Subject: Six-legged walking robot kit for our loan library

Hello,

We lend technical kits to schools and robot clubs. Our most frequent request is now a six-legged walking robot, three powered joints to a leg, 18 in all, that pupils build themselves. We need 800 kits a year. Each is built, walked hard, taken apart and lent again, so a worn joint drive must be an ordinary shop item, changed with hand tools.

It works indoors, on vinyl, wood and short carpet. It should walk with 0.25 kg on its back and clear objects 40 mm high under its body. Ready to walk with its battery, it should weigh no more than 2.5 kg. Parked and fully built, it has to fit a shelf bay 500 mm by 500 mm and 200 mm high. Pupils lean on the legs: 12 N pushing up on any one foot must not bend the leg's structure for good, even if a drive gives way.

Our chargers and bench supplies are for 6 V nominal. We want at least ten minutes of walking from a charge, and charging without taking anything apart. A teacher must be able to cut power to all the joints with one obvious action.

The electronics should drive 32 servo channels, because clubs add grippers and moving sensors, and should connect to a laptop by USB. Please leave places on the body where such additions can be fixed.

Could you send us a proposal with your reasons, and say plainly where it falls short or needs testing?

Regards,
Equipment manager, schools loan library

The designer's answer:

**1. What three feet must carry**

The robot is budgeted at 2.13 kg. With its payload it weighs (2.13 + 0.25) × 9.81 = 23.3 N. Six legs walk as two tripods, so three feet carry everything, and the lone middle foot on one side carries most.

Two cases size the parts:
- walking on a tripod, which sizes the drives
- 12 N on one foot of a straight leg, which sizes the sheet

**2. One standard servo for all 18 joints**

A standard 40 × 20 mm hobby servo gives 1.47 N·m at stall on 6 V and weighs 60 g. I take a third of stall, 0.49 N·m, as what it can hold for long; that is an estimate. Micro servos would save much of the 18 × 60 g = 1.08 kg, but the lift joint needs 0.45 N·m (section 3), which is beyond the stall torque of common ones. With one type, the library stocks one kind of spare.

**3. Hips spread, feet drawn in**

The corner hips stand at (±75, ±40) mm and the middle hips at (0, ±65). At mid-step, the feet are 65 mm from the lift axis at the corners and 45 mm in the middle.

- **Lift:** the middle foot carries 23.3 × 106 / (106 + 139) = 10.1 N. At the end of a 50 mm step its lever is 51 mm: 0.52 N·m, less about 0.07 for the leg's own weight, is 0.45.
- **Knee:** 10.1 N × 28 mm = 0.28 N·m.
- **Swing:** foot grip limits it. At friction 0.6, 10.1 × 0.6 × 80 mm = 0.48 N·m. A floor with more grip can ask for more than the rating.

With the middle hips in line at ±40, that foot would carry 11.2 N and its lift servo 0.50 N·m, above the 0.49 it can hold.

The parked stance is wider. One middle foot is 136 mm from its lift axis, where even a third of the weight asks 7.8 × 0.136 = 1.06 N·m. So the robot draws its feet in before it walks.

**4. A swing axis held at both ends**

The foot tips the hip with 10.1 N × 80 mm = 0.81 N·m. Hung from one plate, the servo's own bearings would take this inside a gear cover 18.5 mm deep, at 44 N or more. I use two plates 50 mm apart. The servo horn is fixed under the top one, and a 3 × 8 × 4 mm flanged bearing sits in the lower one, in line with the shaft. Over about 46 mm the couple falls to 18 N.

The gap is filled by 18 mm from horn top to servo ears, 30.1 mm of bracket, a 1 mm spring washer and a 0.9 mm bearing flange.

**5. One bracket, twelve times**

Each hip is two identical brackets, back to back, the second turned by 90°. Four screws on a square pattern, 17 mm across its diagonals, allow that turn. Two pivot holes make the bracket fit either hand. Swing and lift axes are 28.8 mm apart.

The two rear hips pass each other by 80 − 2 × 39.6 = 0.8 mm, which is why the ear corners are rounded to 4 mm. Ear holes leave each servo 0.7 mm of play each way, so a centring gauge must be added.

**6. Single-plate legs that fold back into line**

A fork with a second bearing would support each leg joint on both sides, but it would add six plates and twelve bearings, and at the knee the servo's closed underside offers no pivot. Instead the femur sits outside the lift servo and the tibia returns inward. The foot's plane then lies 5.1 mm beside the swing axis, within the length of the lift servo's gear cover, so there is little overhang. With the tibia outside the femur it would lie 47 mm out.

The femur is 83 mm between axes. The foot's centre is 121 mm from the knee.

**7. Sheet that bends before it breaks**

All sheet pieces are aluminium 5052-H32, 3 mm thick for plates and legs and 2 mm for brackets. Yield is about 190 MPa. With 12 N on a straight leg and the joints taken as locked:
- **Femur waist**, 12 × 3 mm: 12 N × 162 mm / 72 mm³ = 27 MPa
- **Tibia neck**, 12 × 3 mm: 12 N × 40 mm / 71 mm³ = 7 MPa
- **Bracket ear roots:** the hip couple is 12 × 233 / 46 = 61 N; 61 N × 18 mm / 11.3 mm³ = 97 MPa

Acrylic of the same thickness would crack at the brackets.

**8. Supply sized for every servo stalled**

A servo stalls at 2 A. With 0.08 Ω assumed in the source and 0.08 Ω in each lead, 18 stalled servos draw 6 / (0.08 + 3.08/18) = 24 A, at 4.1 V. Pack, plug, 2.5 mm² wire, switch and terminal all bear 24 A. But a freshly charged pack, near 7 V, gives 28 A, and with servos on all 32 channels 40 A. A 20 A blade fuse is there to ride out the 24 A and open on a short.

A damaged lead or servo could overheat its thin wires on less than those 20 A. So each of the 32 channels has its own resettable fuse, soldered under the controller. It holds the 2 A of one stalled servo and trips at 4 A, a third above the 3 A that the lead is rated for. With the switch off it cools and resets, so a fault costs no soldering.

The five-cell NiMH pack hangs on edge under the top plate and slides out at the front, with over 6 mm to the pillars on each side. Its plug faces the open front for charging. A rocker on the deck cuts all the drives.

The 63.5 × 43.5 mm controller has 12 + 12 + 8 = 32 channels and peg holes for a USB socket; the socket and the processor aren't in the model yet. Servo leads run between the plates, up through four rubber-lined slots and over to the headers; one knee lead stays above the deck. Slack in the knee leads lets the legs stretch.

**9. Making 800 a year**

- **Top plate, femur, tibia:** laser-cut flat, tumbled, black anodised. Outlines are free, and no hole needs more than clearance.
- **Lower plate:** the same, with six 8 mm H7 bearing seats finished after cutting and masked from the anodising.
- **Hip bracket:** 9,600 a year with three bends each justify a progressive die. The 3 mm inside bend radius suits bends along the grain.
- **Controller:** FR4 circuit board, 1.6 mm, with the 32 channel fuses soldered on before the headers.
- **Bought:** servos, horns, bearings, pillars, posts, screws, pack, plug, fuses, switch, grommets.

**10. Building and mending it**

1. Fit grommets, switch, posts, pillars and six horns to the top plate.
2. Build each hip: pivot, washer, bearing, second bracket, two servos.
3. Push each hip onto its horn and drive its centre screw through the top plate.
4. Slip the lower plate, with the fuse holder, over the six bearings; fit four screws.
5. Fit femurs, then tibias with their servos.
6. Slide in and tie the pack, mount the controller, plug in the leads.

A lift or knee servo comes out with a cross-head driver and a 5.5 mm spanner. A swing servo needs the lower plate off first.

**11. Check against the request**

- 18 powered joints: met.
- 0.25 kg payload: not shown. With it centred across the body, walking asks 0.45 N·m of the lift servo, too close to an estimated 0.49. Servo heating, and swing torque on floors with more grip, to be tested; if the servo can't hold, a stronger one is needed.
- 40 mm under the body: met, 54 mm under the pivot screws.
- 2.5 kg: met, at an estimated 2.13 kg.
- Shelf bay: met, about 455 × 405 × 147 mm.
- 12 N on a foot: met for the sheet pieces, 97 MPa at the worst section worked. The couple also pushes the two plates sideways against each other, so the pillars' screwed ends are to be tested. The servo itself gives way at 1.47 N·m.
- 6 V: met. 32 channels, USB: open until the supply bears 40 A and the board has its processor and socket.
- Ten minutes' walking: to be tested. 1.6 Ah at an estimated 8 A gives 12 minutes.
- Charging in place, one stop action: met.
- Shop-item drives, hand tools: met.
- Repeated building and hard walking: not shown. Gear wear to be tested; locking patches wear off, so spare screws must be added.
- Places for additions: met, with spare M3 holes in both plates.
- Vinyl, wood, carpet: grip of the bare metal feet to be tested.
- 800 a year: processes chosen to suit; not costed.

Still open:
- Without power the joints have no brake, and the body sinks. Could you allow that near pupils' hands, or must I add springs?
- Neighbouring legs can touch, so software must keep two legs' turn toward each other under 60° in all. This walk uses about 32°.
- Lift and knee have no second bearing; if they wear loose, they need the fork, with a pivot added under the knee servo.
- The pack and the terminal have no margin above 24 A, so the supply and its fuse must be uprated to the currents in section 8.
- In warm air a channel's fuse holds less than 2 A, so a long stall can cut that joint until the switch has been off for a while. A larger fuse needs heavier leads.

One test must come before any kit goes out to pupils: with a servo lead shorted, its channel's fuse has to trip before the wires overheat. A weaker fault, of 3 to 4 A, may never trip it, so the same test must also hold a lead and its plug at just under 4 A until their heat settles, and neither may overheat. That is above their 3 A rating, so leads, plugs and header pins rated for 4 A must be fitted.

design.py (build123d, millimetres) builds the pieces and their assembly, and ends with product, the parts list, where each made piece names the folder of its shop programs. Its other words: bodies: what moves as one, the first standing still; joins: how the copies of a body hold; joints: a tree, each at 0 in the pose drawn; cables: drawn only; order: each copy with the way it comes from, and how far; show: about six seconds of the product at work; carries: the load of its use; yearly: how many are made in a year; spec: the ratings, loads, sizes and flows of such a product; drives: what moves each axis; tools: tool points with their payload; balances: it walks, flies, swims or balances. Part 1 of 2:

FILE: design.py
"""Aluminium hexapod kit: six legs of three servos each, and a 32-channel servo controller."""

import math
from collections import defaultdict

from build123d import *


# Body plates. The front is -x, the controller's terminal is at the rear.
PLATE_T = 3
DECK = 63  # top face of the top plate above the floor
PLATE_GAP = 50
CORNER_HIP = (75, 40)
MIDDLE_HIP = (0, 65)
LOBE_R = 12.5
SCALLOP_R = 35
M3_CLEAR = 3.2
M4_CLEAR = 4.3
DECK_HORN_HOLE = 8
END_HOLE_X, END_HOLE_PITCH = 55.5, 7
SPARE_HOLES = [(END_HOLE_X, 0), (END_HOLE_X, END_HOLE_PITCH), (47.5, 25), (38.5, 33), (25.5, 37.5), (0, 37.5), (18, 28.5)]  # one quarter
CENTRE_HOLE_X = 35.5
SLOT_AT, SLOT_L, SLOT_W = (15, 20), 16, 8  # ways for the leads
LINER_WALL, LINER_LIP = 1, 1.5  # the rubber grommets in the top plate's slots
WINDOW_L, WINDOW_W, WINDOW_R = 44, 40, 3  # in the lower plate: two fingers reach the battery's tie through it

# Standard servo: the underside of its ears is z = 0, its shaft is the z axis, its long end is -x.
SERVO_L, SERVO_W = 40, 20
SERVO_DOWN, SERVO_UP = 27.5, 11
SERVO_OFFSET = 10  # shaft to the middle of the case
SERVO_COLLARS = [(19, 1), (13, 2)]  # diameter, height above the lid
SERVO_SEAMS = (-5.5, -22.5)
SERVO_SHOULDER = 3
EAR_SPAN, EAR_W, EAR_T = 54.5, 18.5, 2.5
EAR_PITCH, EAR_ACROSS, EAR_HOLE = 49, 10, 4.4
GROMMET, GROMMET_Z = (3, 6.5, 3.6), -22.3
SPLINE_TEETH, SPLINE_D, SPLINE_ROOT = 25, 5.9, 5.4  # 25T servo spline
OUTPUT_FOOT = 9
STALL_TORQUE, RATED_TORQUE, SERVO_SPEED = 1.47, 0.49, 400  # at 6 V; the rating is an estimate, a third of stall

# Disc horn, the stock 25T one: a push fit on the servo's spline, without play
HORN_D, HORN_H, HORN_DISC = 20, 4.5, 3
HORN_HUB = 9
HORN_PCD = 14
HORN_SPLINE_DEPTH = 3.3
HORN_CHAMFER = 0.3
HORN_FOOT = SERVO_UP + SERVO_COLLARS[-1][1] + 0.5
HORN_TOP = HORN_FOOT + HORN_H

# Hip pivot: flanged ball bearing F693ZZ on a countersunk screw
BEARING_BORE, BEARING_D, BEARING_W = 3, 8, 4
BEARING_FLANGE_D, BEARING_FLANGE_T = 9.5, 0.9
BEARING_RACE = 5.7
BEARING_LEAD_IN = 0.3
WASHER_D, WASHER_T = 5.6, 1
PIVOT_L, PIVOT_HEAD, PIVOT_LAND = 10, 5.5, 0.4
COUNTERSINK_D = 6

# Hip bracket: its base's outer face is z = 0, its wall's outer face is y = 0.
BRACKET_T, BRACKET_BEND_R = 2, 3  # the bends lie along the strip's grain
BRACKET_L, BRACKET_W, BRACKET_H = 58, 37, 25
BRACKET_WALL_L = 45
BRACKET_SHOULDER = 8  # where the base widens beside the wall
BRACKET_SEAT = PLATE_GAP - HORN_TOP - WASHER_T - BEARING_FLANGE_T  # wall to the face that carries the servo's ears
BRACKET_EAR_GAP, BRACKET_RELIEF = 41, 2
BRACKET_CORNER_R = 3
BRACKET_EAR_R = 4  # an ear sweeps 39.6 about its hip, so the two rear hips pass each other
BRACKET_SERVO_Z = BRACKET_T + 2.4 + SERVO_W / 2  # leaves room for screw heads and nuts behind the servo
HUB_Y, HUB_D, HUB_PITCH = 22, 8, 8.5  # three large holes, each ringed by screw holes one pitch away
BRACKET_END_HOLE_Y = 14
WALL_HOLE_D, WALL_HOLES_X = 3, (3.3, 17.5)
WALL_CROSS, WALL_CROSS_D = 6, 2.5  # spare holes beside each pivot hole, kept clear of the bend

# Leg
COXA = 2 * BRACKET_SERVO_Z
LIFT_SIDE = BRACKET_SEAT - HUB_Y - (SERVO_OFFSET - HUB_PITCH)  # swing axis to the lift servo's ears
LIFT_DROP = PLATE_T + HORN_TOP + BRACKET_SEAT - HUB_Y + (SERVO_OFFSET - HUB_PITCH)  # deck to the lift axis
FEMUR_L, FEMUR_END_R, FEMUR_HOLLOW_R, FEMUR_HORN_HOLE = 83, 12, 66, 7
FOOT, FOOT_R = (117.5, 27.5), 4.8  # the tibia's sizes are taken from the knee, x along its servo
TIBIA_BACK_R, TIBIA_BELLY_R = 190, 115
TIBIA_THROAT, TIBIA_THROAT_R = (55, -9), 35
TIBIA_CROWN_Y, TIBIA_CROWN_R = 12, 8
NOTCH_L, NOTCH_TOP, NOTCH_R, PRONG_Y = 40.8, 13, 2, -6
TIBIA_WINDOW = [((3.2, 21.3), 1.3, -35), ((17, 17.8), 1, -48), ((38, 31.2), 1.3, 135)]
TIBIA_HOLES, TIBIA_HOLE_D = [(-9.5, 19.3), (46.4, 33.5), (98, 32.5), (107.8, 30.3), FOOT], 3

# Pose: where each hip lies, the leg's heading and the slope of its knee servo. The femur's slope puts the foot on the floor.
LEGS = {
    "left front": ((-CORNER_HIP[0], -CORNER_HIP[1]), -144, -70),
    "left middle": ((MIDDLE_HIP[0], -MIDDLE_HIP[1]), -87, -61),
    "left rear": ((CORNER_HIP[0], -CORNER_HIP[1]), -34.5, -66.5),
    "right front": ((-CORNER_HIP[0], CORNER_HIP[1]), 144, -70),
    "right middle": (MIDDLE_HIP, 90, -65.5),
    "right rear": (CORNER_HIP, 19.5, -67),
}
BLACK_KNEES = ("left rear", "right middle")  # these have blackened horn screws
SWING = 45  # each way from the middle, of the servo's 90. Legs of one side can meet: a gait turns two toward each other by 60 in all at most
SERVO_TRAVEL = 180
KNEE_MIDDLE = -75  # the knee servo's slope against the femur at half its travel: from past straight to folded under

# Screws: thread, head diameter, head height (JIS B 1111); nuts: thread, across flats, height
PAN_M3 = (3, 5.5, 2)
BINDING_M3 = (3, 6.3, 1.9)  # its wide head covers a servo's ear hole; a 5.5 open spanner holds the nut beside the case
NUT_M3, THIN_NUT_M3 = (3, 5.5, 2.4), (3, 5.5, 1.5)
SHORT_SCREW, BODY_SCREW, EAR_SCREW = 6, 8, 10
STANDOFF_AF, STANDOFF_THREAD = 5.5, 8
POST_H, POST_STUD = 10, 8

# Controller
BOARD_L, BOARD_W, BOARD_R = 63.5, 43.5, 2
BOARD_T = 1.6
BOARD_HOLES = (57, 37)
PITCH, PIN, PIN_HOLE = 2.54, 0.64, 1  # 2.54 mm pin headers
BAR_H, PIN_OUT, PIN_TAIL, PIN_GRIP = 2.5, 6, 3, 0.02
SIDE_HEADER_AT, SIDE_CHANNELS = (-5, 17), 12  # one along each long edge
FRONT_HEADER_X, FRONT_CHANNELS = -27, 8
PORT_AT, PORT_PINS = (18, 15.7), 4  # serial and programming pins on the left; gamepad pins on the right
TERMINAL_AT, TERMINAL_PITCH, TERMINAL_HOLE = (27.5, -5.5), 5, 1.3
TERMINAL_FRONT, TERMINAL_BACK, TERMINAL_H, TERMINAL_ENTRY = 4, 3.6, 10, 3.6
USB_AT, USB_PEGS, USB_PEG_HOLE = (26.2, 8.6), 4.4, 1  # USB Mini-B socket
PLUG = (2.5, 7.8, 14)
CHANNEL_FUSE, CHANNEL_FUSE_PITCH = (3.2, 4.5, 1), (4.2, 5.8)  # one for each of the 32 channels, in four rows of eight under the board

VOLTS, STALL_AMPS = 6, 2
LEAD_OHMS, SOURCE_OHMS = 0.08, 0.08  # one servo's lead; the cells, plug, fuse, switch and wires together: estimates
PEAK_AMPS = math.ceil(VOLTS / (SOURCE_OHMS + (VOLTS / STALL_AMPS + LEAD_OHMS) / (3 * len(LEGS))))  # all 18 servos stalled at once
PACK, PACK_X = (86, 17.5, 30), -9
XT60_W, XT60_H, XT60_KEY = 16, 8, 2.4  # the XT60 connector's section, and the chamfers that key it
XT60_SOCKET_L, XT60_NOSE_L, XT60_PLUG_L, XT60_SHROUD = 8, 7.5, 16, 0.9
XT60_PIN, XT60_PITCH = 3.5, 7.2
TIE_W, TIE_T, TIE_SLOT = 7.6, 1.5, (9, 3)
FUSE_BOX, INSERT_L = (20, 22, 13), 6
FUSE_GRIP, FUSE_Z, FUSE_LEADS = (6, 11, 4), 7, 10  # what stands out of a mini blade fuse, its height, and the pitch of the leads behind it

# Snap-in rocker switch, on the deck behind the controller
SWITCH_X = (CENTRE_HOLE_X + END_HOLE_X) / 2
SWITCH_RIM, SWITCH_CUT_OUT, SWITCH_DEPTH = (31, 14, 2.2), (28.7, 11), 17
SWITCH_TAB, SWITCH_TAB_PITCH = (0.8, 6.3, 9), 10
ROCKER_R, ROCKER_W, ROCKER_TILT, ROCKER_PIN = 13, 9, 8, 1.2

# Wiring. Routes in a hip's frame are (outward, toward the femur, height); the others are (x, y, height).
LEAD_WIRE, LEAD_PITCH = 1.25, 1.4
POWER_WIRE = 3  # 2.5 mm2, thin-walled
LEAD_COLOURS = ("#f59a23 plastic", "#d8261c plastic", "#6b2a1c plastic")  # signal, supply, ground
SWING_ROUTE = [(-7, 27, 21), (-24, 21, 23)]
FRONT_SWING_ROUTE = [(-6, 20, 20), (-16, 15, 21)]
LIFT_ROUTE = [(28, -25, 9), (20, -44, 15), (-3, -52, 21), (-26, -42, 27)]
REAR_LIFT_ROUTE = [(28, -25, 9), (28, -36, 20), (24, -36, 44), (12, -33, 55), (-6, -30, 55)]
FRONT_GATE, REAR_GATE = [(-46, 23, 32), (-30, 30, 37)], [(58, 17, 52), (40, 28, 46)]  # round the pillars, on the right side
KNEE_ROUTES = {
    "left front": [(-116, -99, 81), (-102, -102, 75), (-86, -105, 60), (-67, -103, 43), (-47, -90, 39), (-33, -62, 43), (-24, -38, 44)],
    "left middle": [(28, -151, 72), (33, -130, 67), (36, -100, 64), (38, -64, 57), (31, -42, 48)],
    "left rear": [(152, -64, 77), (146, -43, 70), (132, -33, 66), (100, -22, 60), (78, -17, 56)],
    "right front": [(-119, 103, 83), (-100, 112, 83), (-77, 123, 76), (-58, 126, 61), (-51, 107, 50), (-47, 71, 49), (-33, 42, 45)],
    "right middle": [(21, 143, 77), (23, 125, 75), (22, 104, 81), (19, 70, 91), (15, 44, 102), (18, 24, 103), (23, 9, 98), (19, -2, 90), (10, -3, 90), (4, 2, 98), (2, 11, 101)],
    "right rear": [(153, 47, 79), (144, 34, 69), (127, 10, 64), (104, -8, 59), (80, 3, 56)],
}
PLUG_BIGHT = [(-84, 4.5, 41.5), (-87, 7.5, 34), (-83.5, 10.5, 27), (-73.5, 12, 23.5), (-58.5, 12.5, 28.5)]  # from the pack's plug back under the deck, on the right side
FUSE_ROUTE = [(-39.5, 15, 41), (-27, 12, 34), (-29, 7, 21)]
SWITCH_ROUTE = [(-28, -9, 16), (0, -14, 15), (24, -6, 15), (40, 3, 21)]
PLUS_ROUTE = [(36.5, -8.5, 23.5), (23, -16.5, 28), (20.5, -18, 49.5), (19, -20, 63), (22, -29, 71.5), (31, -33.5, 75.5), (39.5, -30, 77), (42.5, -21.5, 77.5), (38.5, -13.5, 77.5)]
MINUS_ROUTE = [(-29.5, -13.5, 39.5), (2, -13.5, 37), (15, -14.5, 45), (16, -20.5, 62.5), (17, -25.5, 72.5), (25, -29.5, 81), (35, -25.5, 83.5), (39, -16.5, 82), (35.5, -8.5, 79.5)]
KNEE_BIGHT = [(17, 31), (13, 24), (6, 23), (2, 31)]  # slack for a stretched leg, between the plates: outward from its slot, and height
OVER_THE_DECK = "right middle"  # this knee's lead stays above the top plate, and its slack hangs over the controller
LOOPS = {  # the spare length at each plug: how high it rises, how far out it reaches, how far it leans along x
    -1: [(11, 31, -18), (20, 37, -14), (19, 39, -12), (14, 35, -8), (16, 37, -6), (13, 33, -5), (17, 36, -4), (12, 34, -3), (15, 37, -2)],
    1: [(9, 34, -3), (10, 36, -4), (14, 42, -22), (11, 36, -3), (13, 37, -2), (12, 35, -4), (18, 38, -2), (20, 40, -5)],
}

UP = (Align.CENTER, Align.CENTER, Align.MIN)
DOWN = (Align.CENTER, Align.CENTER, Align.MAX)
BACK = (Align.MAX, Align.CENTER, Align.CENTER)
HIPS = [hip for hip, _, _ in LEGS.values()]
POSTS = [(sx * BOARD_HOLES[0] / 2, sy * BOARD_HOLES[1] / 2) for sx in (-1, 1) for sy in (-1, 1)]
EAR_HOLES = [(sx * EAR_PITCH / 2 - SERVO_OFFSET, sy * EAR_ACROSS / 2) for sx in (-1, 1) for sy in (-1, 1)]
HEADER_Y = SIDE_HEADER_AT[1]
CHANNELS_X = [SIDE_HEADER_AT[0] + (k - (SIDE_CHANNELS - 1) / 2) * PITCH for k in range(SIDE_CHANNELS)]
BOARD_TOP = DECK + POST_H + BOARD_T
PLUG_TOP = BOARD_TOP + BAR_H + PLUG[2]
LOWER_TOP = DECK - PLATE_T - PLATE_GAP
SOCKET_X, SOCKET_Z = PACK_X - PACK[0] / 2 - XT60_SOCKET_L, DECK - PLATE_T - PACK[2] / 2


def quarters(points):
    """The points and their mirror images about both axes."""
    return sorted({(sx * x, sy * y) for x, y in points for sx in (-1, 1) for sy in (-1, 1)})


def blended(corners):
    """A face whose outline runs anticlockwise round corners (centre, radius, link). Link is the radius of the
    tangent arc to the next corner, or None for a straight line. Hollow corners and links have negative radii."""
    leaves, meets = [], []
    for (a, ra, link), (b, rb, _) in zip(corners, corners[1:] + corners[:1]):
        a, b = Vector(a), Vector(b)
        span, along = (b - a).length, (b - a).normalized()
        left = along.rotate(Axis.Z, 90)
        if link is None:
            lean = (ra - rb) / span
            out_a = out_b = along * lean - left * math.sqrt(1 - lean**2)
        else:
            run = ((link - ra) ** 2 - (link - rb) ** 2 + span**2) / (2 * span)
            centre = a + along * run + left * math.copysign(math.sqrt((link - ra) ** 2 - run**2), link)
            out_a, out_b = (a - centre) / (link - ra), (b - centre) / (link - rb)
        leaves.append((a + out_a * ra, out_a.rotate(Axis.Z, 90)))
        meets.append((b + out_b * rb, out_b.rotate(Axis.Z, 90)))
    edges = []
    for k, (_, _, link) in enumerate(corners):
        edges.append(Edge.make_tangent_arc(*meets[k - 1], leaves[k][0]))
        edges.append(Edge.make_tangent_arc(*leaves[k], meets[k][0]) if link else Edge.make_line(leaves[k][0], meets[k][0]))
    return Face(Wire(edges))


def spline_points():
    """Corners of the 25-tooth spline."""
    step = math.pi / SPLINE_TEETH
    radii = [SPLINE_D / 2, SPLINE_ROOT / 2] * SPLINE_TEETH
    return [(r * math.cos(k * step), r * math.sin(k * step)) for k, r in enumerate(radii)]


def radial(hip):
    """A hip's place on the body plates, turned to point away from their middle."""
    return Pos(*hip) * Rot(0, 0, math.degrees(math.atan2(hip[1], hip[0])))


def body_outline():
    return blended([(hip, LOBE_R, -SCALLOP_R) for hip in sorted(HIPS, key=lambda p: math.atan2(p[1], p[0]))])


def make_top_plate():
    with BuildPart() as plate:
        extrude(body_outline(), PLATE_T, dir=(0, 0, 1))
        with BuildSketch():
            with Locations(*[radial(hip) for hip in HIPS]):
                Circle(DECK_HORN_HOLE / 2)
                with PolarLocations(HORN_PCD / 2, 4):
                    Circle(M3_CLEAR / 2)
            with Locations(*POSTS, *quarters([*SPARE_HOLES, (CENTRE_HOLE_X, 0)])):
                Circle(M3_CLEAR / 2)
            with Locations(*quarters([SLOT_AT])):
                SlotOverall(SLOT_L, SLOT_W)
            with GridLocations(0, PACK[1] + TIE_SLOT[1], 1, 2):  # for the battery's tie
                RectangleRounded(*TIE_SLOT, 0.5)
            with Locations((SWITCH_X, 0)):  # for a 31 x 14 snap-in rocker switch
                RectangleRounded(*SWITCH_CUT_OUT, 0.4, rotation=90)
        extrude(amount=PLATE_T, mode=Mode.SUBTRACT)
    return plate.part


def make_lower_plate():
    with BuildPart() as plate:
        extrude(body_outline(), PLATE_T, dir=(0, 0, 1))
        with BuildSketch():
            with Locations(*POSTS, *quarters([*SPARE_HOLES, (CENTRE_HOLE_X, 0)])):
                Circle(M3_CLEAR / 2)
            RectangleRounded(WINDOW_L, WINDOW_W, WINDOW_R)
        extrude(amount=PLATE_T, mode=Mode.SUBTRACT)
        with Locations(*[(x, y, PLATE_T) for x, y in HIPS]):  # H7 seats for F693ZZ bearings
            CounterSinkHole(BEARING_D / 2, BEARING_D / 2 + BEARING_LEAD_IN, counter_sink_angle=90)
    return plate.part


def make_femur():
    with BuildPart() as femur:
        extrude(blended([((0, 0), FEMUR_END_R, None), ((FEMUR_L, 0), FEMUR_END_R, -FEMUR_HOLLOW_R)]), PLATE_T / 2, both=True)
        with Locations((0, 0), (FEMUR_L, 0)):
            Hole(FEMUR_HORN_HOLE / 2)
            with PolarLocations(HORN_PCD / 2, 4):
                Hole(M3_CLEAR / 2)
    return femur.part


def make_tibia():
    prong_r = (EAR_PITCH - NOTCH_L) / 2
    head, knee = -SERVO_OFFSET - EAR_PITCH / 2, -SERVO_OFFSET + EAR_PITCH / 2
    outline = [
        ((head, PRONG_Y), prong_r, None),
        ((head + prong_r + NOTCH_R, NOTCH_TOP - NOTCH_R), -NOTCH_R, None),  # the notch takes a standard servo
        ((knee - prong_r - NOTCH_R, NOTCH_TOP - NOTCH_R), -NOTCH_R, None),
        ((knee, PRONG_Y), prong_r, None),
        (TIBIA_THROAT, -TIBIA_THROAT_R, -TIBIA_BELLY_R),
        (FOOT, FOOT_R, TIBIA_BACK_R),
        ((head - prong_r + TIBIA_CROWN_R, TIBIA_CROWN_Y), TIBIA_CROWN_R, None),
    ]
    with BuildPart() as tibia:
        extrude(blended(outline), PLATE_T / 2, both=True)
        extrude(blended(TIBIA_WINDOW), PLATE_T / 2, both=True, mode=Mode.SUBTRACT)
        with Locations(*EAR_HOLES):
            Hole(M3_CLEAR / 2)
        with Locations(*TIBIA_HOLES):
            Hole(TIBIA_HOLE_D / 2)
    return tibia.part


def bracket_holes():
    """(x, y, diameter) in the base, and (x, z, diameter) in the wall and the ears."""
    base = [(0, HUB_Y - HUB_PITCH, HUB_D), (0, HUB_Y, M3_CLEAR)]
    wall, ears = [], []
    for s in (-1, 1):
        base += [(s * HUB_PITCH, HUB_Y, HUB_D), (s * EAR_PITCH / 2, BRACKET_END_HOLE_Y, M4_CLEAR)]
        base += [(s * (HUB_PITCH + dx), HUB_Y + dy, M3_CLEAR) for dx, dy in ((HUB_PITCH, 0), (0, HUB_PITCH), (0, -HUB_PITCH))]
        wall += [(s * x, BRACKET_SERVO_Z, WALL_HOLE_D) for x in WALL_HOLES_X]
        wall += [(s * SERVO_OFFSET, BRACKET_SERVO_Z + dz, WALL_CROSS_D) for dz in (-WALL_CROSS, WALL_CROSS)]
        ears += [(s * EAR_PITCH / 2, BRACKET_SERVO_Z + dz, M3_CLEAR) for dz in (-EAR_ACROSS / 2, EAR_ACROSS / 2)]
    return base, wall, ears


def make_hip_bracket():
    t, r = BRACKET_T, BRACKET_BEND_R
    bend, ear_w = t + r, (BRACKET_L - BRACKET_EAR_GAP) / 2
    ears_x = [s * (BRACKET_EAR_GAP + ear_w) / 2 for s in (-1, 1)]
    tongue, ear_root = BRACKET_EAR_GAP / 2 - BRACKET_RELIEF, BRACKET_SEAT - bend
    base, wall, ears = bracket_holes()
    with BuildPart() as bracket:
        with BuildSketch() as web:
            side = [(BRACKET_WALL_L / 2, bend), (BRACKET_WALL_L / 2, BRACKET_SHOULDER), (BRACKET_L / 2, BRACKET_SHOULDER), (BRACKET_L / 2, ear_root), (tongue, ear_root), (tongue, BRACKET_W)]
            Polygon(*side, *[(-x, y) for x, y in reversed(side)], align=None)
            fillet(web.vertices().group_by(Axis.Y)[-1], BRACKET_CORNER_R)
            fillet(web.vertices().group_by(Axis.Y)[1], t / 2)
            with Locations(*[(s * (tongue + BRACKET_RELIEF / 2), ear_root) for s in (-1, 1)]):
                Circle(BRACKET_RELIEF / 2, mode=Mode.SUBTRACT)
            for x, y, d in base:
                with Locations((x, y)):
                    Circle(d / 2, mode=Mode.SUBTRACT)
        extrude(amount=t)
        for x, y, width, start in [(0, bend, BRACKET_WALL_L, 180)] + [(x, ear_root, ear_w, 270) for x in ears_x]:  # the three bends
            with BuildSketch(Plane.YZ.offset(x)):
                with Locations((y, bend)):
                    Circle(bend)
                    Circle(r, mode=Mode.SUBTRACT)
                    Rectangle(bend, bend, rotation=start, align=(Align.MIN, Align.MIN), mode=Mode.INTERSECT)
            extrude(amount=width / 2, both=True)
        for y, flanges, corner, holes in ((t, [(0, BRACKET_WALL_L)], BRACKET_CORNER_R, wall), (BRACKET_SEAT, [(x, ear_w) for x in ears_x], BRACKET_EAR_R, ears)):
            with BuildSketch(Plane.XZ.offset(-y)) as flange:
                for x, width in flanges:
                    with Locations((x, bend)):
                        Rectangle(width, BRACKET_H - bend, align=(Align.CENTER, Align.MIN))
                fillet(flange.vertices().group_by(Axis.Y)[-1], corner)
                for x, z, d in holes:
                    with Locations((x, z)):
                        Circle(d / 2, mode=Mode.SUBTRACT)
            extrude(amount=t)
        with Locations(*[Plane((s * SERVO_OFFSET, t, BRACKET_SERVO_Z), z_dir=(0, 1, 0)) for s in (-1, 1)]):  # pivot holes for either hand
            CounterSinkHole(M3_CLEAR / 2, COUNTERSINK_D / 2, t, counter_sink_angle=90)
    return bracket.part


def make_disc_horn():
    c, neck, bore = HORN_CHAMFER, HORN_H - HORN_DISC, SPLINE_ROOT / 2 - 0.1
    with BuildPart() as horn:
        with BuildSketch(Plane.XZ):
            Polygon((bore + 2 * c, 0), (HORN_HUB / 2 - c, 0), (HORN_HUB / 2, c), (HORN_HUB / 2, neck), (HORN_D / 2 - c, neck), (HORN_D / 2, neck + c),
                    (HORN_D / 2, HORN_H - c), (HORN_D / 2 - c, HORN_H), (M3_CLEAR / 2, HORN_H), (M3_CLEAR / 2, HORN_SPLINE_DEPTH), (bore, HORN_SPLINE_DEPTH), (bore, 2 * c), align=None)
        revolve(axis=Axis.Z)
        with BuildSketch():
            Polygon(*spline_points(), align=None)  # 25T servo spline
        extrude(amount=HORN_SPLINE_DEPTH, mode=Mode.SUBTRACT)
        with PolarLocations(HORN_PCD / 2, 4):
            Hole(PAN_M3[0] / 2)  # M3
    return horn.part


def cross_recess(d):
    """The cross in a screw's head, hanging from z = 0."""
    with BuildPart(mode=Mode.PRIVATE) as cross:
        for plane in (Plane.XZ, Plane.YZ):
            with BuildSketch(plane):
                Polygon((-0.5 * d, 0), (-0.15 * d, -0.5 * d), (0.15 * d, -0.5 * d), (0.5 * d, 0), align=None)
            extrude(amount=0.11 * d, both=True)
    return cross.part


def make_servo_case():
    mid = (-SERVO_OFFSET, 0)
    lid = SERVO_UP + SERVO_COLLARS[-1][1]
    with BuildPart() as case:
        with BuildSketch(Plane.XY.offset(-SERVO_DOWN)):
            with Locations(mid):
                RectangleRounded(SERVO_L, SERVO_W, 1.2)
        extrude(amount=SERVO_DOWN + SERVO_UP)
        chamfer(case.edges().group_by(Axis.Z)[0] + case.edges().group_by(Axis.Z)[-1], 0.5)
        far = -SERVO_OFFSET - SERVO_L / 2
        with BuildSketch(Plane.XZ):  # the lid falls away over the motor
            Polygon((far, SERVO_UP - SERVO_SHOULDER), (far + SERVO_SHOULDER, SERVO_UP), (far, SERVO_UP), align=None)
        extrude(amount=SERVO_W / 2, both=True, mode=Mode.SUBTRACT)
        for z in SERVO_SEAMS:  # between gear cover, middle case and bottom cover
            with BuildSketch(Plane.XY.offset(z)):
                with Locations(mid):
                    Rectangle(SERVO_L + 1, SERVO_W + 1)
                    RectangleRounded(SERVO_L - 0.5, SERVO_W - 0.5, 1, mode=Mode.SUBTRACT)
            extrude(amount=0.3, mode=Mode.SUBTRACT)
        with BuildSketch():
            with Locations(mid):
                RectangleRounded(EAR_SPAN, EAR_W, 1.5)
                with GridLocations(EAR_SPAN, EAR_ACROSS, 2, 2):
                    Rectangle(EAR_HOLE, 2, mode=Mode.SUBTRACT)
            with Locations(*EAR_HOLES):
                Circle(EAR_HOLE / 2, mode=Mode.SUBTRACT)
        extrude(amount=EAR_T)
        with BuildSketch(Plane.XZ):  # a rib on each ear
            with Locations((-SERVO_OFFSET, EAR_T)):
                Trapezoid(EAR_SPAN - 1, 2.5, 20, align=(Align.CENTER, Align.MIN))
        extrude(amount=0.75, both=True)
        with Locations((0, 0, SERVO_UP)):
            for d, h in SERVO_COLLARS:
                Cylinder(d / 2, h, align=UP)
        with Locations((0, 0, lid)):
            Cylinder(SPLINE_D / 2 + 0.05, lid - OUTPUT_FOOT, align=DOWN, mode=Mode.SUBTRACT)
        with Locations((SERVO_L / 2 - SERVO_OFFSET + 1, 0, GROMMET_Z)):
            Box(GROMMET[0] + 1, *GROMMET[1:])
        with Locations(Pos(*mid, -SERVO_DOWN) * Rot(180, 0, 0)):  # four sunk case screws
            with GridLocations(SERVO_L - 5.5, SERVO_W - 5.5, 2, 2):
                Cylinder(2, 1.5, align=DOWN, mode=Mode.SUBTRACT)
                with Locations((0, 0, -1.5)):
                    Cylinder(1.7, 1.2, align=UP)
                with Locations((0, 0, -0.3)):
                    Box(2, 0.4, 0.7, align=DOWN, mode=Mode.SUBTRACT)
                    Box(0.4, 2, 0.7, align=DOWN, mode=Mode.SUBTRACT)
    return case.part


def make_servo_output():
    lid, top = SERVO_UP + SERVO_COLLARS[-1][1], HORN_FOOT + HORN_SPLINE_DEPTH
    with BuildPart() as output:
        with Locations((0, 0, OUTPUT_FOOT)):
            Cylinder(SPLINE_D / 2 + 0.02, lid - OUTPUT_FOOT, align=UP)
        with BuildSketch(Plane.XY.offset(lid)):
            Polygon(*spline_points(), align=None)
        extrude(amount=top - lid)
        with Locations((0, 0, top)):
            Cylinder(PAN_M3[0] / 2, SHORT_SCREW, align=DOWN, mode=Mode.SUBTRACT)  # M3
    return output.part


def make_pan_screw(size, length):
    d, head, high = size
    with BuildPart() as screw:
        Cylinder(head / 2, high, align=UP)
        fillet(screw.edges().sort_by(Axis.Z)[-1], 0.7 * high)
        Cylinder(d / 2, length, align=DOWN)
        chamfer(screw.edges().sort_by(Axis.Z)[0], 0.12 * d)
        add(Pos(0, 0, high) * cross_recess(d), mode=Mode.SUBTRACT)
    return screw.part


def make_pivot_screw():
    d = PAN_M3[0]
    with BuildPart() as screw:
        with BuildSketch(Plane.XZ):
            Polygon((0, 0), (0, -PIVOT_L), (d / 2 - 0.3, -PIVOT_L), (d / 2, 0.3 - PIVOT_L), (d / 2, -PIVOT_LAND - (PIVOT_HEAD - d) / 2), (PIVOT_HEAD / 2, -PIVOT_LAND), (PIVOT_HEAD / 2, 0), align=None)
        revolve(axis=Axis.Z)
        add(cross_recess(d), mode=Mode.SUBTRACT)
    return screw.part


def hexagon_bar(flats, length):
    """Hexagon bar from z = 0, its corners turned off at both ends, its flats across x."""
    with BuildPart(mode=Mode.PRIVATE) as bar:
        Cylinder(0.59 * flats, length, align=UP)
        chamfer(bar.edges().filter_by(GeomType.CIRCLE), 0.085 * flats)
        with BuildSketch():
            RegularPolygon(flats / 2, 6, major_radius=False, rotation=30)
        extrude(amount=length, mode=Mode.INTERSECT)
    return bar.part


def make_nut(size):
    d, flats, high = size
    with BuildPart() as nut:
        add(hexagon_bar(flats, high), rotation=(0, 0, 90))
        Hole(d / 2)
    return nut.part


def make_pillar():
    with BuildPart() as pillar:
        add(hexagon_bar(STANDOFF_AF, PLATE_GAP))
        with Locations((0, 0, 0), (0, 0, PLATE_GAP - STANDOFF_THREAD)):
            Cylinder(PAN_M3[0] / 2, STANDOFF_THREAD, align=UP, mode=Mode.SUBTRACT)
    return pillar.part


def make_board_post():
    with BuildPart() as post:
        add(hexagon_bar(STANDOFF_AF, POST_H))
        Cylinder(PAN_M3[0] / 2, POST_STUD, align=DOWN)
        chamfer(post.edges().sort_by(Axis.Z)[0], 0.3)
        with Locations((0, 0, POST_H)):
            Cylinder(PAN_M3[0] / 2, SHORT_SCREW, align=DOWN, mode=Mode.SUBTRACT)
    return post.part


def make_spring_washer():
    with BuildPart() as washer:
        Cylinder(WASHER_D / 2, WASHER_T, align=UP)
        Hole(1.55)
        with Locations(Location((WASHER_D / 2, 0, WASHER_T / 2), (30, 0, 0))):
            Box(WASHER_D / 2, 0.2, 4 * WASHER_T, mode=Mode.SUBTRACT)
    return washer.part


def make_bearing_inner_ring():
    with BuildPart() as ring:
        Cylinder(BEARING_RACE / 2, BEARING_W, align=DOWN)
        Hole(BEARING_BORE / 2)
    return ring.part


def make_bearing_outer_ring():
    with BuildPart() as ring:
        Cylinder(BEARING_D / 2, BEARING_W, align=DOWN)
        chamfer(ring.edges().sort_by(Axis.Z)[0], 0.3)
        Cylinder(BEARING_FLANGE_D / 2, BEARING_FLANGE_T, align=DOWN)
        Hole(BEARING_RACE / 2 + 0.03)
        with Locations((0, 0, 0), (0, 0, -BEARING_W)):  # the shields lie below the faces
            Cylinder(BEARING_D / 2 - 0.6, 0.5, mode=Mode.SUBTRACT)
    return ring.part


def header_places():
    """Middle, pins along x and pins along y of each pin header on the board."""
    return {
        "Side header": [((SIDE_HEADER_AT[0], s * HEADER_Y), SIDE_CHANNELS, 3) for s in (-1, 1)],
        "Front header": [((FRONT_HEADER_X, 0), 3, FRONT_CHANNELS)],
        "Port header": [((PORT_AT[0], s * PORT_AT[1]), 2, PORT_PINS) for s in (-1, 1)],
    }


def make_controller():
    with BuildPart() as board:
        with BuildSketch():
            RectangleRounded(BOARD_L, BOARD_W, BOARD_R)
            with Locations(*POSTS):
                Circle(M3_CLEAR / 2, mode=Mode.SUBTRACT)
            for at, along, across in sum(header_places().values(), []):
                with Locations(at):
                    with GridLocations(PITCH, PITCH, along, across):
                        Circle(PIN_HOLE / 2, mode=Mode.SUBTRACT)
            with Locations(TERMINAL_AT):
                with GridLocations(0, TERMINAL_PITCH, 1, 3):
                    Circle(TERMINAL_HOLE / 2, mode=Mode.SUBTRACT)
            with Locations(USB_AT):
                with GridLocations(0, USB_PEGS, 1, 2):
                    Circle(USB_PEG_HOLE / 2, mode=Mode.SUBTRACT)
        extrude(amount=BOARD_T)
    return board.part


def make_channel_fuse():
    with BuildPart() as fuse:
        Box(*CHANNEL_FUSE, align=DOWN)
        with GridLocations(0, CHANNEL_FUSE[1], 1, 2):  # a plated notch at each end
            Cylinder(0.5, 3 * CHANNEL_FUSE[2], mode=Mode.SUBTRACT)
    return fuse.part


def make_header_bar(along, across):
    with BuildPart() as bar:
        with BuildSketch():
            Rectangle(along * PITCH, across * PITCH)
            with GridLocations(PITCH, PITCH, along, across):
                Rectangle(PIN - PIN_GRIP, PIN - PIN_GRIP, mode=Mode.SUBTRACT)
        extrude(amount=BAR_H)
    return bar.part


def make_header_pins(along, across):
    with BuildPart() as pins:
        with Locations((0, 0, -PIN_TAIL)):
            with GridLocations(PITCH, PITCH, along, across):
                Box(PIN, PIN, PIN_TAIL + BAR_H + PIN_OUT, align=UP)
    return pins.part


def make_servo_plug():
    with BuildPart() as plug:
        Box(*PLUG, align=UP)
        chamfer(plug.edges().filter_by(Axis.Z).group_by(Axis.X)[-1], 0.5)  # keys it
        with GridLocations(0, PITCH, 1, 3):
            Box(PIN - PIN_GRIP, PIN - PIN_GRIP, PIN_OUT + 1, align=UP, mode=Mode.SUBTRACT)
            with Locations((0, 0, PLUG[2])):
                Box(1.6, 1.6, 2, align=DOWN, mode=Mode.SUBTRACT)
    return plug.part


def make_terminal_housing():
    with BuildPart() as housing:
        with BuildSketch(Plane.XZ):
            Polygon((-TERMINAL_BACK, 0), (TERMINAL_FRONT, 0), (TERMINAL_FRONT, 6.4), (TERMINAL_FRONT - 1.4, TERMINAL_H), (0.4 - TERMINAL_BACK, TERMINAL_H), (-TERMINAL_BACK, 6.4), align=None)
        extrude(amount=1.5 * TERMINAL_PITCH, both=True)
        with GridLocations(0, TERMINAL_PITCH, 1, 3):
            with Locations((TERMINAL_FRONT, 0, TERMINAL_ENTRY)):
                Box(TERMINAL_FRONT + 2.4, 3.8, 4.8, align=BACK, mode=Mode.SUBTRACT)
            with Locations((0, 0, TERMINAL_ENTRY)):
                Cylinder(1.9, TERMINAL_H, align=UP, mode=Mode.SUBTRACT)
            Cylinder(0.55, 4, mode=Mode.SUBTRACT)
            with Locations((-TERMINAL_BACK, 0, TERMINAL_H - 2.5)):  # for a test probe
                Box(4, 1.4, 1.4, mode=Mode.SUBTRACT)
        with Locations((1, -1.5 * TERMINAL_PITCH, TERMINAL_H)):  # the groove that takes a neighbouring block
            Box(1.4, 0.8, 4, align=DOWN, mode=Mode.SUBTRACT)
    return housing.part


def make_terminal_clamps():
    with BuildPart() as clamps:
        with GridLocations(0, TERMINAL_PITCH, 1, 3):
            with Locations((0, 0, TERMINAL_ENTRY)):
                Box(4.8, 3.8, 4.8)
                Cylinder(1.8, 5.4, align=UP)
                Box(4.8, 2.6, 2.8, mode=Mode.SUBTRACT)
            with Locations((0, 0, TERMINAL_ENTRY + 5.4)):
                Box(4, 0.6, 1.6, mode=Mode.SUBTRACT)
            with Locations((0, 0, -PIN_TAIL)):
                Cylinder(0.5, PIN_TAIL + 1.5, align=UP)
    return clamps.part


def make_grommet():
    with BuildPart() as grommet:
        for z, high, over in ((-LINER_WALL, LINER_WALL, LINER_LIP), (0, PLATE_T, 0), (PLATE_T, LINER_WALL, LINER_LIP)):
            with BuildSketch(Plane.XY.offset(z)):
                SlotOverall(SLOT_L + 2 * over, SLOT_W + 2 * over)
                SlotOverall(SLOT_L - 2 * LINER_WALL, SLOT_W - 2 * LINER_WALL, mode=Mode.SUBTRACT)
            extrude(amount=high)
    return grommet.part


def xt60_section(inset=0):
    """The keyed outline of the XT60 connector, across x."""
    y, z, key = XT60_W / 2 - inset, XT60_H / 2 - inset, XT60_KEY - inset / 2
    corners = [(-y, -z), (y - key, -z), (y, key - z), (y, z - key), (y - key, z), (-y, z)]
    return Face(Wire.make_polygon([(0, *corner) for corner in corners]))


def make_battery_pack():
    face = Pos(SOCKET_X - PACK_X, 0, -PACK[2] / 2)
    with BuildPart() as pack:
        Box(*PACK, align=DOWN)
        fillet(pack.edges().filter_by(Axis.X), 3)
        extrude(face * xt60_section(), XT60_SOCKET_L, dir=(1, 0, 0))
        extrude(face * xt60_section(XT60_SHROUD + 0.1), XT60_NOSE_L, dir=(-1, 0, 0))
        with Locations(face):
            with GridLocations(0, XT60_PITCH, 1, 2):
                Cylinder((XT60_PIN - PIN_GRIP) / 2, 2 * XT60_NOSE_L, rotation=(0, 90, 0), mode=Mode.SUBTRACT)
    return pack.part


def make_battery_plug():
    with BuildPart() as plug:
        extrude(xt60_section(), XT60_PLUG_L, dir=(-1, 0, 0))
        extrude(xt60_section(XT60_SHROUD), XT60_NOSE_L + 0.2, dir=(-1, 0, 0), mode=Mode.SUBTRACT)
        with GridLocations(0, XT60_PITCH, 1, 2):
            Cylinder((XT60_PIN - PIN_GRIP) / 2, 2 * XT60_PLUG_L, rotation=(0, 90, 0), mode=Mode.SUBTRACT)
    return plug.part


def make_battery_contact():
    with BuildPart() as contact:
        Cylinder(XT60_PIN / 2, XT60_PLUG_L, rotation=(0, 90, 0), align=DOWN)
        chamfer(contact.edges().sort_by(Axis.X)[-1], 0.6)
    return contact.part


def make_battery_tie():
    with BuildPart() as tie:
        with BuildSketch(Plane.YZ) as loop:
            with Locations((0, -(PLATE_T + PACK[2]) / 2)):
                Rectangle(PACK[1] + 2 * TIE_T, PLATE_T + PACK[2] + 2 * TIE_T)
                fillet(loop.vertices(), TIE_T)
                Rectangle(PACK[1], PLATE_T + PACK[2], mode=Mode.SUBTRACT)
        extrude(amount=TIE_W / 2, both=True)
        with Locations((0, 0, -PLATE_T - PACK[2])):
            Box(TIE_W + 4, 10, 7, align=DOWN)
    return tie.part


def make_power_switch():
    end = SWITCH_CUT_OUT[0] / 2 - 0.2
    with BuildPart() as switch:
        Box(*SWITCH_RIM, align=UP)
        fillet(switch.edges().filter_by(Axis.Z), 1)
        chamfer(switch.faces().sort_by(Axis.Z)[-1].edges(), 0.5)
        Box(2 * end, SWITCH_CUT_OUT[1] - 0.3, SWITCH_DEPTH, align=DOWN)
        with BuildSketch(Plane.XZ):  # a barb at each end catches under the deck
            Polygon((end, -PLATE_T), (end + 0.7, -PLATE_T), (end, -0.7 * SWITCH_DEPTH), align=None)
            mirror(about=Plane.YZ)
        extrude(amount=ROCKER_W / 4, both=True)
        with Locations((0, 0, SWITCH_RIM[2] / 2)):
            Box(2 * ROCKER_R + 0.4, ROCKER_W + 0.3, ROCKER_R, mode=Mode.SUBTRACT)
            Cylinder(ROCKER_PIN / 2 + 0.05, ROCKER_W + 1.2, rotation=(90, 0, 0), mode=Mode.SUBTRACT)
        with Locations((0, 0, -SWITCH_DEPTH)):
            with GridLocations(SWITCH_TAB_PITCH, 0, 2, 1):
                Box(*SWITCH_TAB, align=DOWN)
    return switch.part


def make_switch_rocker():
    hollow = SWITCH_RIM[2] / 2 + 0.3
    tip = hollow + ROCKER_R * math.tan(math.radians(ROCKER_TILT))
    with BuildPart() as rocker:
        with BuildSketch(Plane.XZ):
            Circle(ROCKER_R)
            Polygon((0, hollow), (-ROCKER_R, tip), (-ROCKER_R, -2), (ROCKER_R, -2), (ROCKER_R, tip), align=None, mode=Mode.INTERSECT)
        extrude(amount=ROCKER_W / 2, both=True)
        Cylinder(ROCKER_PIN / 2, ROCKER_W + 1.1, rotation=(90, 0, 0))
    return rocker.part


def make_fuse_holder():
    with BuildPart() as holder:
        Box(*FUSE_BOX, align=UP)
        fillet(holder.edges().filter_by(Axis.Z), 2)
        with Locations((-FUSE_BOX[0] / 2, 0, FUSE_Z)):
            Box(*FUSE_GRIP, align=BACK)
        with GridLocations(0, 2 * END_HOLE_PITCH, 1, 2):
            Cylinder(PAN_M3[0] / 2, INSERT_L, align=UP, mode=Mode.SUBTRACT)
    return holder.part


# Where everything stands, what moves with what, and the order of assembly
FLIP = Rot(180, 0, 0)
places, bodies = defaultdict(list), defaultdict(list, body=[])
joints, drives, joins, order = [], [], [], []


def put(piece, body, at):
    places[piece].append(at)
    bodies[body].append(f"{piece}-{len(places[piece])}")
    return bodies[body][-1]


def turned(frame, way):
    return list((frame * Pos(*way)).position - frame.position)


def step(copies, frame=Location(), way=(0, 0, 1), travel=20):
    """One step of assembly: the copies come in along way, given in that frame."""
    return {"put": copies, "from": turned(frame, way), "travel": travel}


def leg_frames(leg):
    """The side (1 right, -1 left), the femur's slope, and the frames of hip, femur and tibia."""
    (x, y), heading, slope = LEGS[leg]
    side = 1 if y > 0 else -1
    knee_height = FOOT_R - Vector(FOOT).rotate(Axis.Z, slope).Y
    lift = math.degrees(math.asin((knee_height - DECK + LIFT_DROP) / FEMUR_L))
    hip = Pos(x, y, DECK) * Rot(0, 0, heading)
    femur = hip * Pos(COXA, side * (LIFT_SIDE + HORN_TOP + PLATE_T / 2), -LIFT_DROP) * Rot(90, 0, 0) * Rot(0, 0, lift)
    tibia = femur * Pos(FEMUR_L, 0, side * (HORN_TOP + PLATE_T)) * Rot(0, 0, slope - lift)
    return side, lift, hip, femur, tibia


def middle_heading(leg):
    """Where a leg points at the middle of its swing."""
    x, y = LEGS[leg][0]
    return math.copysign(90 - math.copysign(SWING, x) * bool(x), y)


def servo_frames(leg):
    """The frames of the swing, lift and knee servos' cases."""
    side, _, hip, _, tibia = leg_frames(leg)
    swing = hip * Pos(0, 0, -PLATE_T - HORN_TOP) * Rot(0, 0, 90 * side)
    lift = hip * Plane((COXA, side * LIFT_SIDE, -LIFT_DROP), x_dir=(0, 0, -1), z_dir=(0, side, 0)).location
    return swing, lift, tibia * Rot(90 + 90 * side, 0, 0) * Pos(0, 0, PLATE_T / 2)


def bracket_frame(servo, hand):
    return servo * Plane((-SERVO_OFFSET, -hand * BRACKET_SERVO_Z, -BRACKET_SEAT), x_dir=(-hand, 0, 0), z_dir=(0, hand, 0)).location


def fit_servo(body, case_at, shaft_body, shaft_at, sheet, way):
    """A servo that slides in sideways, is centred in the play of its ear holes and bolted: its two parts, and the steps."""
    unit = [put("Servo case", body, case_at), put("Servo output", shaft_body, shaft_at)]
    screws = [put("Ear screw", body, case_at * Pos(x, y, EAR_T)) for x, y in EAR_HOLES]
    nuts = [put("Ear nut", body, case_at * Pos(x, y, -sheet) * FLIP) for x, y in EAR_HOLES]
    nut_steps = [{"put": pair, "path": [turned(case_at, (0, 0, -7)), turned(case_at, (end * 25, 0, 0))]} for end, pair in ((-1, nuts[:2]), (1, nuts[2:]))]
    return unit, [step(unit, case_at, (0, way, 0), 30), step(screws, case_at), *nut_steps]


def fit_horn(body, shaft_at, screw="Horn screw"):
    """A horn screwed to its plate: the steps for that, and the step for its centre screw."""
    horn = put("Disc horn", body, shaft_at * Pos(0, 0, HORN_FOOT))
    screws = [put(screw, body, shaft_at * Rot(0, 0, 90 * k) * Pos(HORN_PCD / 2, 0, HORN_TOP + PLATE_T)) for k in range(4)]
    centre = put("Horn screw", body, shaft_at * Pos(0, 0, HORN_TOP))
    return [step([horn], shaft_at, (0, 0, -1)), step(screws, shaft_at)], step([centre], shaft_at)


def axis(name, on, moves, at, way, limits, unit):
    joints.append({"name": name, "type": "hinge", "on": on, "moves": moves, "at": list(at.position), "axis": list(way), "range": [round(v, 1) for v in limits]})
    drives.append({"joint": name, "by": unit, "rated": RATED_TORQUE, "peak": STALL_TORQUE, "speed": SERVO_SPEED, "brake": False})


# The body is built on the top plate, upside down. Each hip goes onto its horn alone; the lower plate then slips over the six bearings.
top_plate = put("Top plate", "body", Pos(0, 0, DECK - PLATE_T))
pivot = Pos(SWITCH_X, 0, DECK + SWITCH_RIM[2] / 2) * Rot(0, 0, 90)  # off is the left end, which a USB plug doesn't cover
switch = [put("Power switch", "body", pivot * Pos(0, 0, -SWITCH_RIM[2] / 2)), put("Switch rocker", "rocker", pivot * Rot(0, -ROCKER_TILT, 0))]
joins.append([switch[0], top_plate, "snap"])
order += [
    {"put": [top_plate]},
    step([put("Grommet", "body", Pos(x, y, DECK - PLATE_T)) for x, y in quarters([SLOT_AT])], travel=8),
    step(switch, travel=35),
    step([put("Board post", "body", Pos(x, y, DECK)) for x, y in POSTS]),
    step([put("Pillar", "body", Pos(x, y, LOWER_TOP)) for x, y in POSTS], way=(0, 0, -1)),
]
hip_steps, leg_steps = [], []

for leg, (hip_at, heading, slope) in LEGS.items():
    side, lift, hip, femur, tibia = leg_frames(leg)
    swing_case, lift_case, knee_case = servo_frames(leg)
    hip_body, femur_body, tibia_body = f"{leg} hip", f"{leg} femur", f"{leg} tibia"
    swing_shaft = radial(hip_at) * Pos(0, 0, DECK - PLATE_T - HORN_TOP)
    lift_shaft, knee_shaft = [femur * Pos(x, 0, 0) * Rot(90 + 90 * side, 0, 0) * Pos(0, 0, -PLATE_T / 2 - HORN_TOP) for x in (0, FEMUR_L)]

    # Hip: two brackets back to back, the pivot under the first, and a servo in each
    inner, outer = bracket_frame(swing_case, side), bracket_frame(lift_case, -side)
    wall = swing_case * Pos(0, 0, -BRACKET_SEAT)
    bearing = wall * Pos(0, 0, -WASHER_T)
    rings = [put("Bearing inner ring", hip_body, bearing), put("Bearing outer ring", "body", bearing)]
    bolts = [inner * Pos(dx - side * HUB_PITCH, dy + HUB_Y) for dx, dy in quarters([(HUB_PITCH, 0), (0, HUB_PITCH)])]
    steps = [
        {"put": [put("Hip bracket", hip_body, inner)]},
        step([put("Pivot screw", hip_body, wall * Pos(0, 0, BRACKET_T + PIVOT_LAND - (COUNTERSINK_D - PIVOT_HEAD) / 2))], travel=12),
        step([put("Spring washer", hip_body, bearing)], way=(0, 0, -1)),
        step(rings, way=(0, 0, -1)),
        step([put("Pivot nut", hip_body, bearing * Pos(0, 0, -BEARING_W) * FLIP)], way=(0, 0, -1)),
        step([put("Hip bracket", hip_body, outer)], outer),
        step([put("Frame screw", hip_body, at * Pos(0, 0, BRACKET_T)) for at in bolts], inner),
        step([put("Bracket nut", hip_body, at * Pos(0, 0, -BRACKET_T) * FLIP) for at in bolts], outer),
    ]
    swing_unit, swing_steps = fit_servo(hip_body, swing_case, "body", swing_shaft, BRACKET_T, side)
    lift_unit, lift_steps = fit_servo(hip_body, lift_case, femur_body, lift_shaft, BRACKET_T, -side)
    swing_horn, swing_centre = fit_horn("body", swing_shaft)
    order += swing_horn
    hip_steps += [{"group": hip_body, "steps": steps + swing_steps + lift_steps}, step(["@" + hip_body], way=(0, 0, -1), travel=70), swing_centre]

    # Femur and tibia
    lift_horn, lift_centre = fit_horn(femur_body, lift_shaft)
    knee_horn, knee_centre = fit_horn(femur_body, knee_shaft, "Black screw" if leg in BLACK_KNEES else "Horn screw")
    knee_unit, knee_steps = fit_servo(tibia_body, knee_case, femur_body, knee_shaft, PLATE_T, side)
    leg_steps += [
        {"group": femur_body, "steps": [{"put": [put("Femur", femur_body, femur)]}, *lift_horn, *knee_horn]},
        step(["@" + femur_body], lift_shaft, travel=8),
        lift_centre,
        {"group": tibia_body, "steps": [{"put": [put("Tibia", tibia_body, tibia)]}, *knee_steps]},
        step(["@" + tibia_body], knee_shaft, (0, 0, -1), 8),
        knee_centre,
    ]

    middle = middle_heading(leg) - heading
    knee = KNEE_MIDDLE - (slope - lift)
    across = Plane(femur).z_dir
    axis(f"{leg} swing", "body", hip_body, swing_case, (0, 0, 1), (middle - SWING, middle + SWING), swing_unit)
    axis(f"{leg} lift", hip_body, femur_body, lift_shaft, across, (-SERVO_TRAVEL / 2 - lift, SERVO_TRAVEL / 2 - lift), lift_unit)
    axis(f"{leg} knee", femur_body, tibia_body, knee_shaft, across, (knee - SERVO_TRAVEL / 2, knee + SERVO_TRAVEL / 2), knee_unit)

joints.append({"name": "switch", "type": "hinge", "on": "body", "moves": "rocker", "at": list(pivot.position), "axis": turned(pivot, (0, 1, 0)), "range": [0, 2 * ROCKER_TILT], "holds_by": switch})

belly = Pos(0, 0, LOWER_TOP - PLATE_T)
belly_steps = [
    {"put": [put("Lower plate", "body", belly)]},
    step([put("Fuse holder", "body", Pos(-END_HOLE_X, 0, LOWER_TOP))]),
    step([put("Body screw", "body", belly * Pos(-END_HOLE_X, s * END_HOLE_PITCH) * FLIP) for s in (-1, 1)], way=(0, 0, -1)),
]

# The pack is charged where it hangs, through its socket. It slides in and out at the front, between the hips, with the robot whole.
pack = put("Battery pack", "body", Pos(PACK_X, 0, DECK - PLATE_T))
tie = put("Battery tie", "body", Pos(0, 0, DECK))
pack_plug = put("Battery plug", "body", Pos(SOCKET_X, 0, SOCKET_Z))
joins += [[tie, pack, "tie"], [tie, top_plate, "tie"]]
contacts = [put("Battery contact", "body", Pos(SOCKET_X, s * XT60_PITCH / 2, SOCKET_Z)) for s in (-1, 1)]
joins += [[contact, pack_plug, "press"] for contact in contacts]
joins += [[contact, pack, "press"] for contact in contacts]  # they are slit and sprung, and a hand pulls them out
pack_steps = [step([pack], way=(-1, 0, 0), travel=230), {"put": [tie], "in_place": "tied"}, step([pack_plug, *contacts], way=(-1, 0, 0), travel=130)]

controller = put("Controller", "body", Pos(0, 0, DECK + POST_H))
board_steps = [{"put": [controller]}]
for header, copies in header_places().items():
    for at, _, _ in copies:
        board_steps.append(step([put(f"{header} {part}", "body", Pos(*at, BOARD_TOP)) for part in ("bar", "pins")]))
board_steps.append(step([put(f"Terminal {part}", "body", Pos(*TERMINAL_AT, BOARD_TOP)) for part in ("housing", "clamps")]))
joins += [[s["put"][1], controller, "solder"] for s in board_steps[1:]] + [[*s["put"], "press"] for s in board_steps[1:-1]]
fuse_spots = quarters([((i + 0.5) * CHANNEL_FUSE_PITCH[0], (j + 0.5) * CHANNEL_FUSE_PITCH[1]) for i in range(4) for j in range(2)])
channel_fuses = [put("Channel fuse", "body", Pos(SIDE_HEADER_AT[0] + x, y, DECK + POST_H)) for x, y in fuse_spots]
joins += [[fuse, controller, "solder"] for fuse in channel_fuses]
board_steps.insert(1, step(channel_fuses, way=(0, 0, -1)))  # before the headers

order += [
    *hip_steps,
    {"group": "belly", "steps": belly_steps},
    step(["@belly"], way=(0, 0, -1), travel=30),
    step([put("Body screw", "body", belly * Pos(x, y) * FLIP) for x, y in POSTS], way=(0, 0, -1)),
    *leg_steps,
    *pack_steps,
    {"group": "controller", "steps": board_steps},
    step(["@controller"]),
    step([put("Black screw", "body", Pos(x, y, BOARD_TOP)) for x, y in POSTS]),
]


def threaded(points, first, last):
    """Each (body, point) with the cable's direction there."""
    spots = [Vector(p) for _, p in points]
    ways = [first, *[(b - a).normalized() + (c - b).normalized() for a, b, c in zip(spots, spots[1:], spots[2:])], last]
    return [(body, spot, Vector(way).normalized()) for (body, _), spot, way in zip(points, spots, ways)]


def cable(d, finish, route):
    return {"d": d, "finish": finish, "through": [[body, [round(v, 2) for v in spot], [round(v, 3) for v in way]] for body, spot, way in route]}


def servo_lead(body, case_at, points, side):
    """The three wires of a flat lead, side by side from the servo's grommet to the plug."""
    case = Plane(case_at)
    grommet = case.from_local_coords((SERVO_L / 2 - SERVO_OFFSET + GROMMET[0], 0, GROMMET_Z))
    route = threaded([(body, grommet), *points], case.x_dir, (0, 0, -1))
    flat = [Vector(0, side, 0)]
    for (_, _, way), (_, _, after) in zip(route[-2:0:-1], route[:1:-1]):
        flat.insert(0, (flat[0] - (way + after) * (flat[0].dot(way) / (1 + way.dot(after)))).normalized())
    flat.insert(0, case.y_dir * math.copysign(1, case.y_dir.dot(flat[0])))
    spread = [LEAD_WIRE] * (len(route) - 1) + [PITCH]
    return [cable(LEAD_WIRE, colour, [(on, spot + across * k * step_out, way) for (on, spot, way), across, step_out in zip(route, flat, spread)]) for k, colour in zip((-1, 0, 1), LEAD_COLOURS)]


def spare_loop(side, channel, bight):
    """From below the top plate up through a slot, round the controller's edge and over to the plug."""
    rise, reach, lean = LOOPS[side][channel]
    slot_x = -SLOT_AT[0] + (channel - 2) * LEAD_PITCH if channel < 5 else SLOT_AT[0] + (channel - 9) * LEAD_PITCH
    plug_x, slot_y = CHANNELS_X[channel], SLOT_AT[1]
    skew = slot_x - plug_x - lean
    loop = [(slot_x, slot_y + out, z) for out, z in bight]
    loop += [(slot_x, slot_y + 2, DECK - 13), (slot_x, slot_y - 0.3, DECK - 0.5), (slot_x - 0.12 * skew, slot_y + 4.5, DECK + 6.5), (slot_x - 0.7 * skew, reach - 2, DECK + 13),
             (plug_x + lean, reach, PLUG_TOP), (plug_x + 0.45 * lean, (HEADER_Y + reach) / 2, PLUG_TOP + rise)]
    return [("body", (x, side * y, z)) for x, y, z in loop]


# Rail VS: 6 V from the 5-cell NiMH pack. Pack, XT60 plug, fuse, switch, terminal VS; terminal GND, plug, pack; all on 2.5 mm2 wire.
#   Walking takes 5 to 8 A at 5.4 V or more. With all 18 servos starting or stalled, the pack's own resistance holds the current to 24 A at 4.1 V.
#   Pack, plug, wire, switch, terminal and the controller's two planes bear that peak. The 20 A fuse rides it out, and opens on a short.
#   The rocker on the deck is the stop: it cuts all 18 drives.
# Rail 3V3: 60 mA from the controller's low-dropout regulator, fed through diodes from VS, terminal VSS or USB. It holds down to 3.9 V on VS.
# Each servo holds its own H-bridge and potentiometer, draws 2 A at stall through a 3 A lead and plug, and has no brake.
#   Each channel's supply pins are fed through a resettable fuse of their own, which holds 2 A and trips at 4 A.
#   Left legs use channels 12 down to 4, right legs 21 to 29: swing, lift and knee of each, from the front; the lead over the deck comes last.
cables, plugs = [], []
for side in (-1, 1):
    leads = []
    for leg in [leg for leg in LEGS if leg_frames(leg)[0] == side]:
        hip, (swing_case, lift_case, knee_case) = leg_frames(leg)[2], servo_frames(leg)
        rear, front = leg.endswith("rear"), leg.endswith("front")
        routes = FRONT_SWING_ROUTE if front else SWING_ROUTE, REAR_LIFT_ROUTE if rear else LIFT_ROUTE
        swing_way, lift_way = [[(f"{leg} hip", (hip * Pos(u, side * v, z - DECK)).position) for u, v, z in route] for route in routes]
        knee_way = [(f"{leg} tibia" if k == 0 else f"{leg} femur" if k < 3 else "body", p) for k, p in enumerate(KNEE_ROUTES[leg])]
        front_gate, rear_gate = [[("body", (x, side * y, z)) for x, y, z in gate] for gate in (FRONT_GATE, REAR_GATE)]
        leads += [
            (False, f"{leg} hip", swing_case, swing_way + front_gate * front),
            (False, f"{leg} hip", lift_case, lift_way + rear_gate * rear),
            (leg == OVER_THE_DECK, f"{leg} tibia", knee_case, knee_way + rear_gate * rear),
        ]
    for channel, (direct, body, case_at, way) in enumerate(sorted(leads, key=lambda lead: lead[0])):
        plug_at = Pos(CHANNELS_X[channel], side * HEADER_Y, BOARD_TOP + BAR_H)
        plugs.append(put("Servo plug", "body", plug_at))
        joins.append([plugs[-1], f"Side header pins-{1 if side < 0 else 2}", "press"])  # three sprung contacts hold it, and a hand pulls it off
        way = way + ([] if direct else spare_loop(side, channel, KNEE_BIGHT * body.endswith("tibia"))) + [("body", (plug_at * Pos(0, 0, PLUG[2] - 1.5)).position)]
        cables += servo_lead(body, case_at, way, side)
order += [step(plugs[0::2], travel=10), step(plugs[1::2], travel=10)]


def power_wire(colour, points, first, last):
    return cable(POWER_WIRE, colour, threaded([("body", p) for p in points], first, last))


pack_minus, pack_plus = [[(SOCKET_X - XT60_PLUG_L, s * XT60_PITCH / 2, SOCKET_Z), *[(x, s * y, z) for x, y, z in PLUG_BIGHT]] for s in (-1, 1)]
fuse_out, fuse_in = [(FUSE_BOX[0] / 2 - END_HOLE_X, s * FUSE_LEADS / 2, LOWER_TOP + FUSE_Z) for s in (-1, 1)]
switch_out, switch_in = [(SWITCH_X, s * SWITCH_TAB_PITCH / 2, DECK - SWITCH_DEPTH - SWITCH_TAB[2]) for s in (-1, 1)]
plus, minus = [(TERMINAL_AT[0], TERMINAL_AT[1] + pole * TERMINAL_PITCH, BOARD_TOP + TERMINAL_ENTRY) for pole in (-1, 0)]
cables += [
    power_wire("red plastic", [*pack_plus, *FUSE_ROUTE, fuse_in], (-1, 0, 0), (-1, 0, 0)),
    power_wire("red plastic", [fuse_out, *SWITCH_ROUTE, switch_in], (1, 0, 0), (0, 0, 1)),
    power_wire("red plastic", [switch_out, *PLUS_ROUTE, plus], (0, 0, -1), (-1, 0, 0)),
    power_wire("black plastic", [*pack_minus, *MINUS_ROUTE, minus], (-1, 0, 0), (-1, 0, 0)),
]

TRIPODS = (("left front", "right middle", "left rear"), ("right front", "left middle", "right rear"))
STEP_LENGTH, STEP_HEIGHT = 50, 25
STRIDE_FRAMES, STRIDE_SECONDS = 8, 1.2
RISE = 50  # it walks so much higher than it crouches, with 54 under the pivot screws
CORNER_REACH, MIDDLE_REACH = 65, 45  # lift axis to foot: on three legs and with its payload, no servo holds more than its rating
TUCK = 7  # the feet clear the floor while the body lies on it
STRETCH = {"lift": -25, "knee": 100}
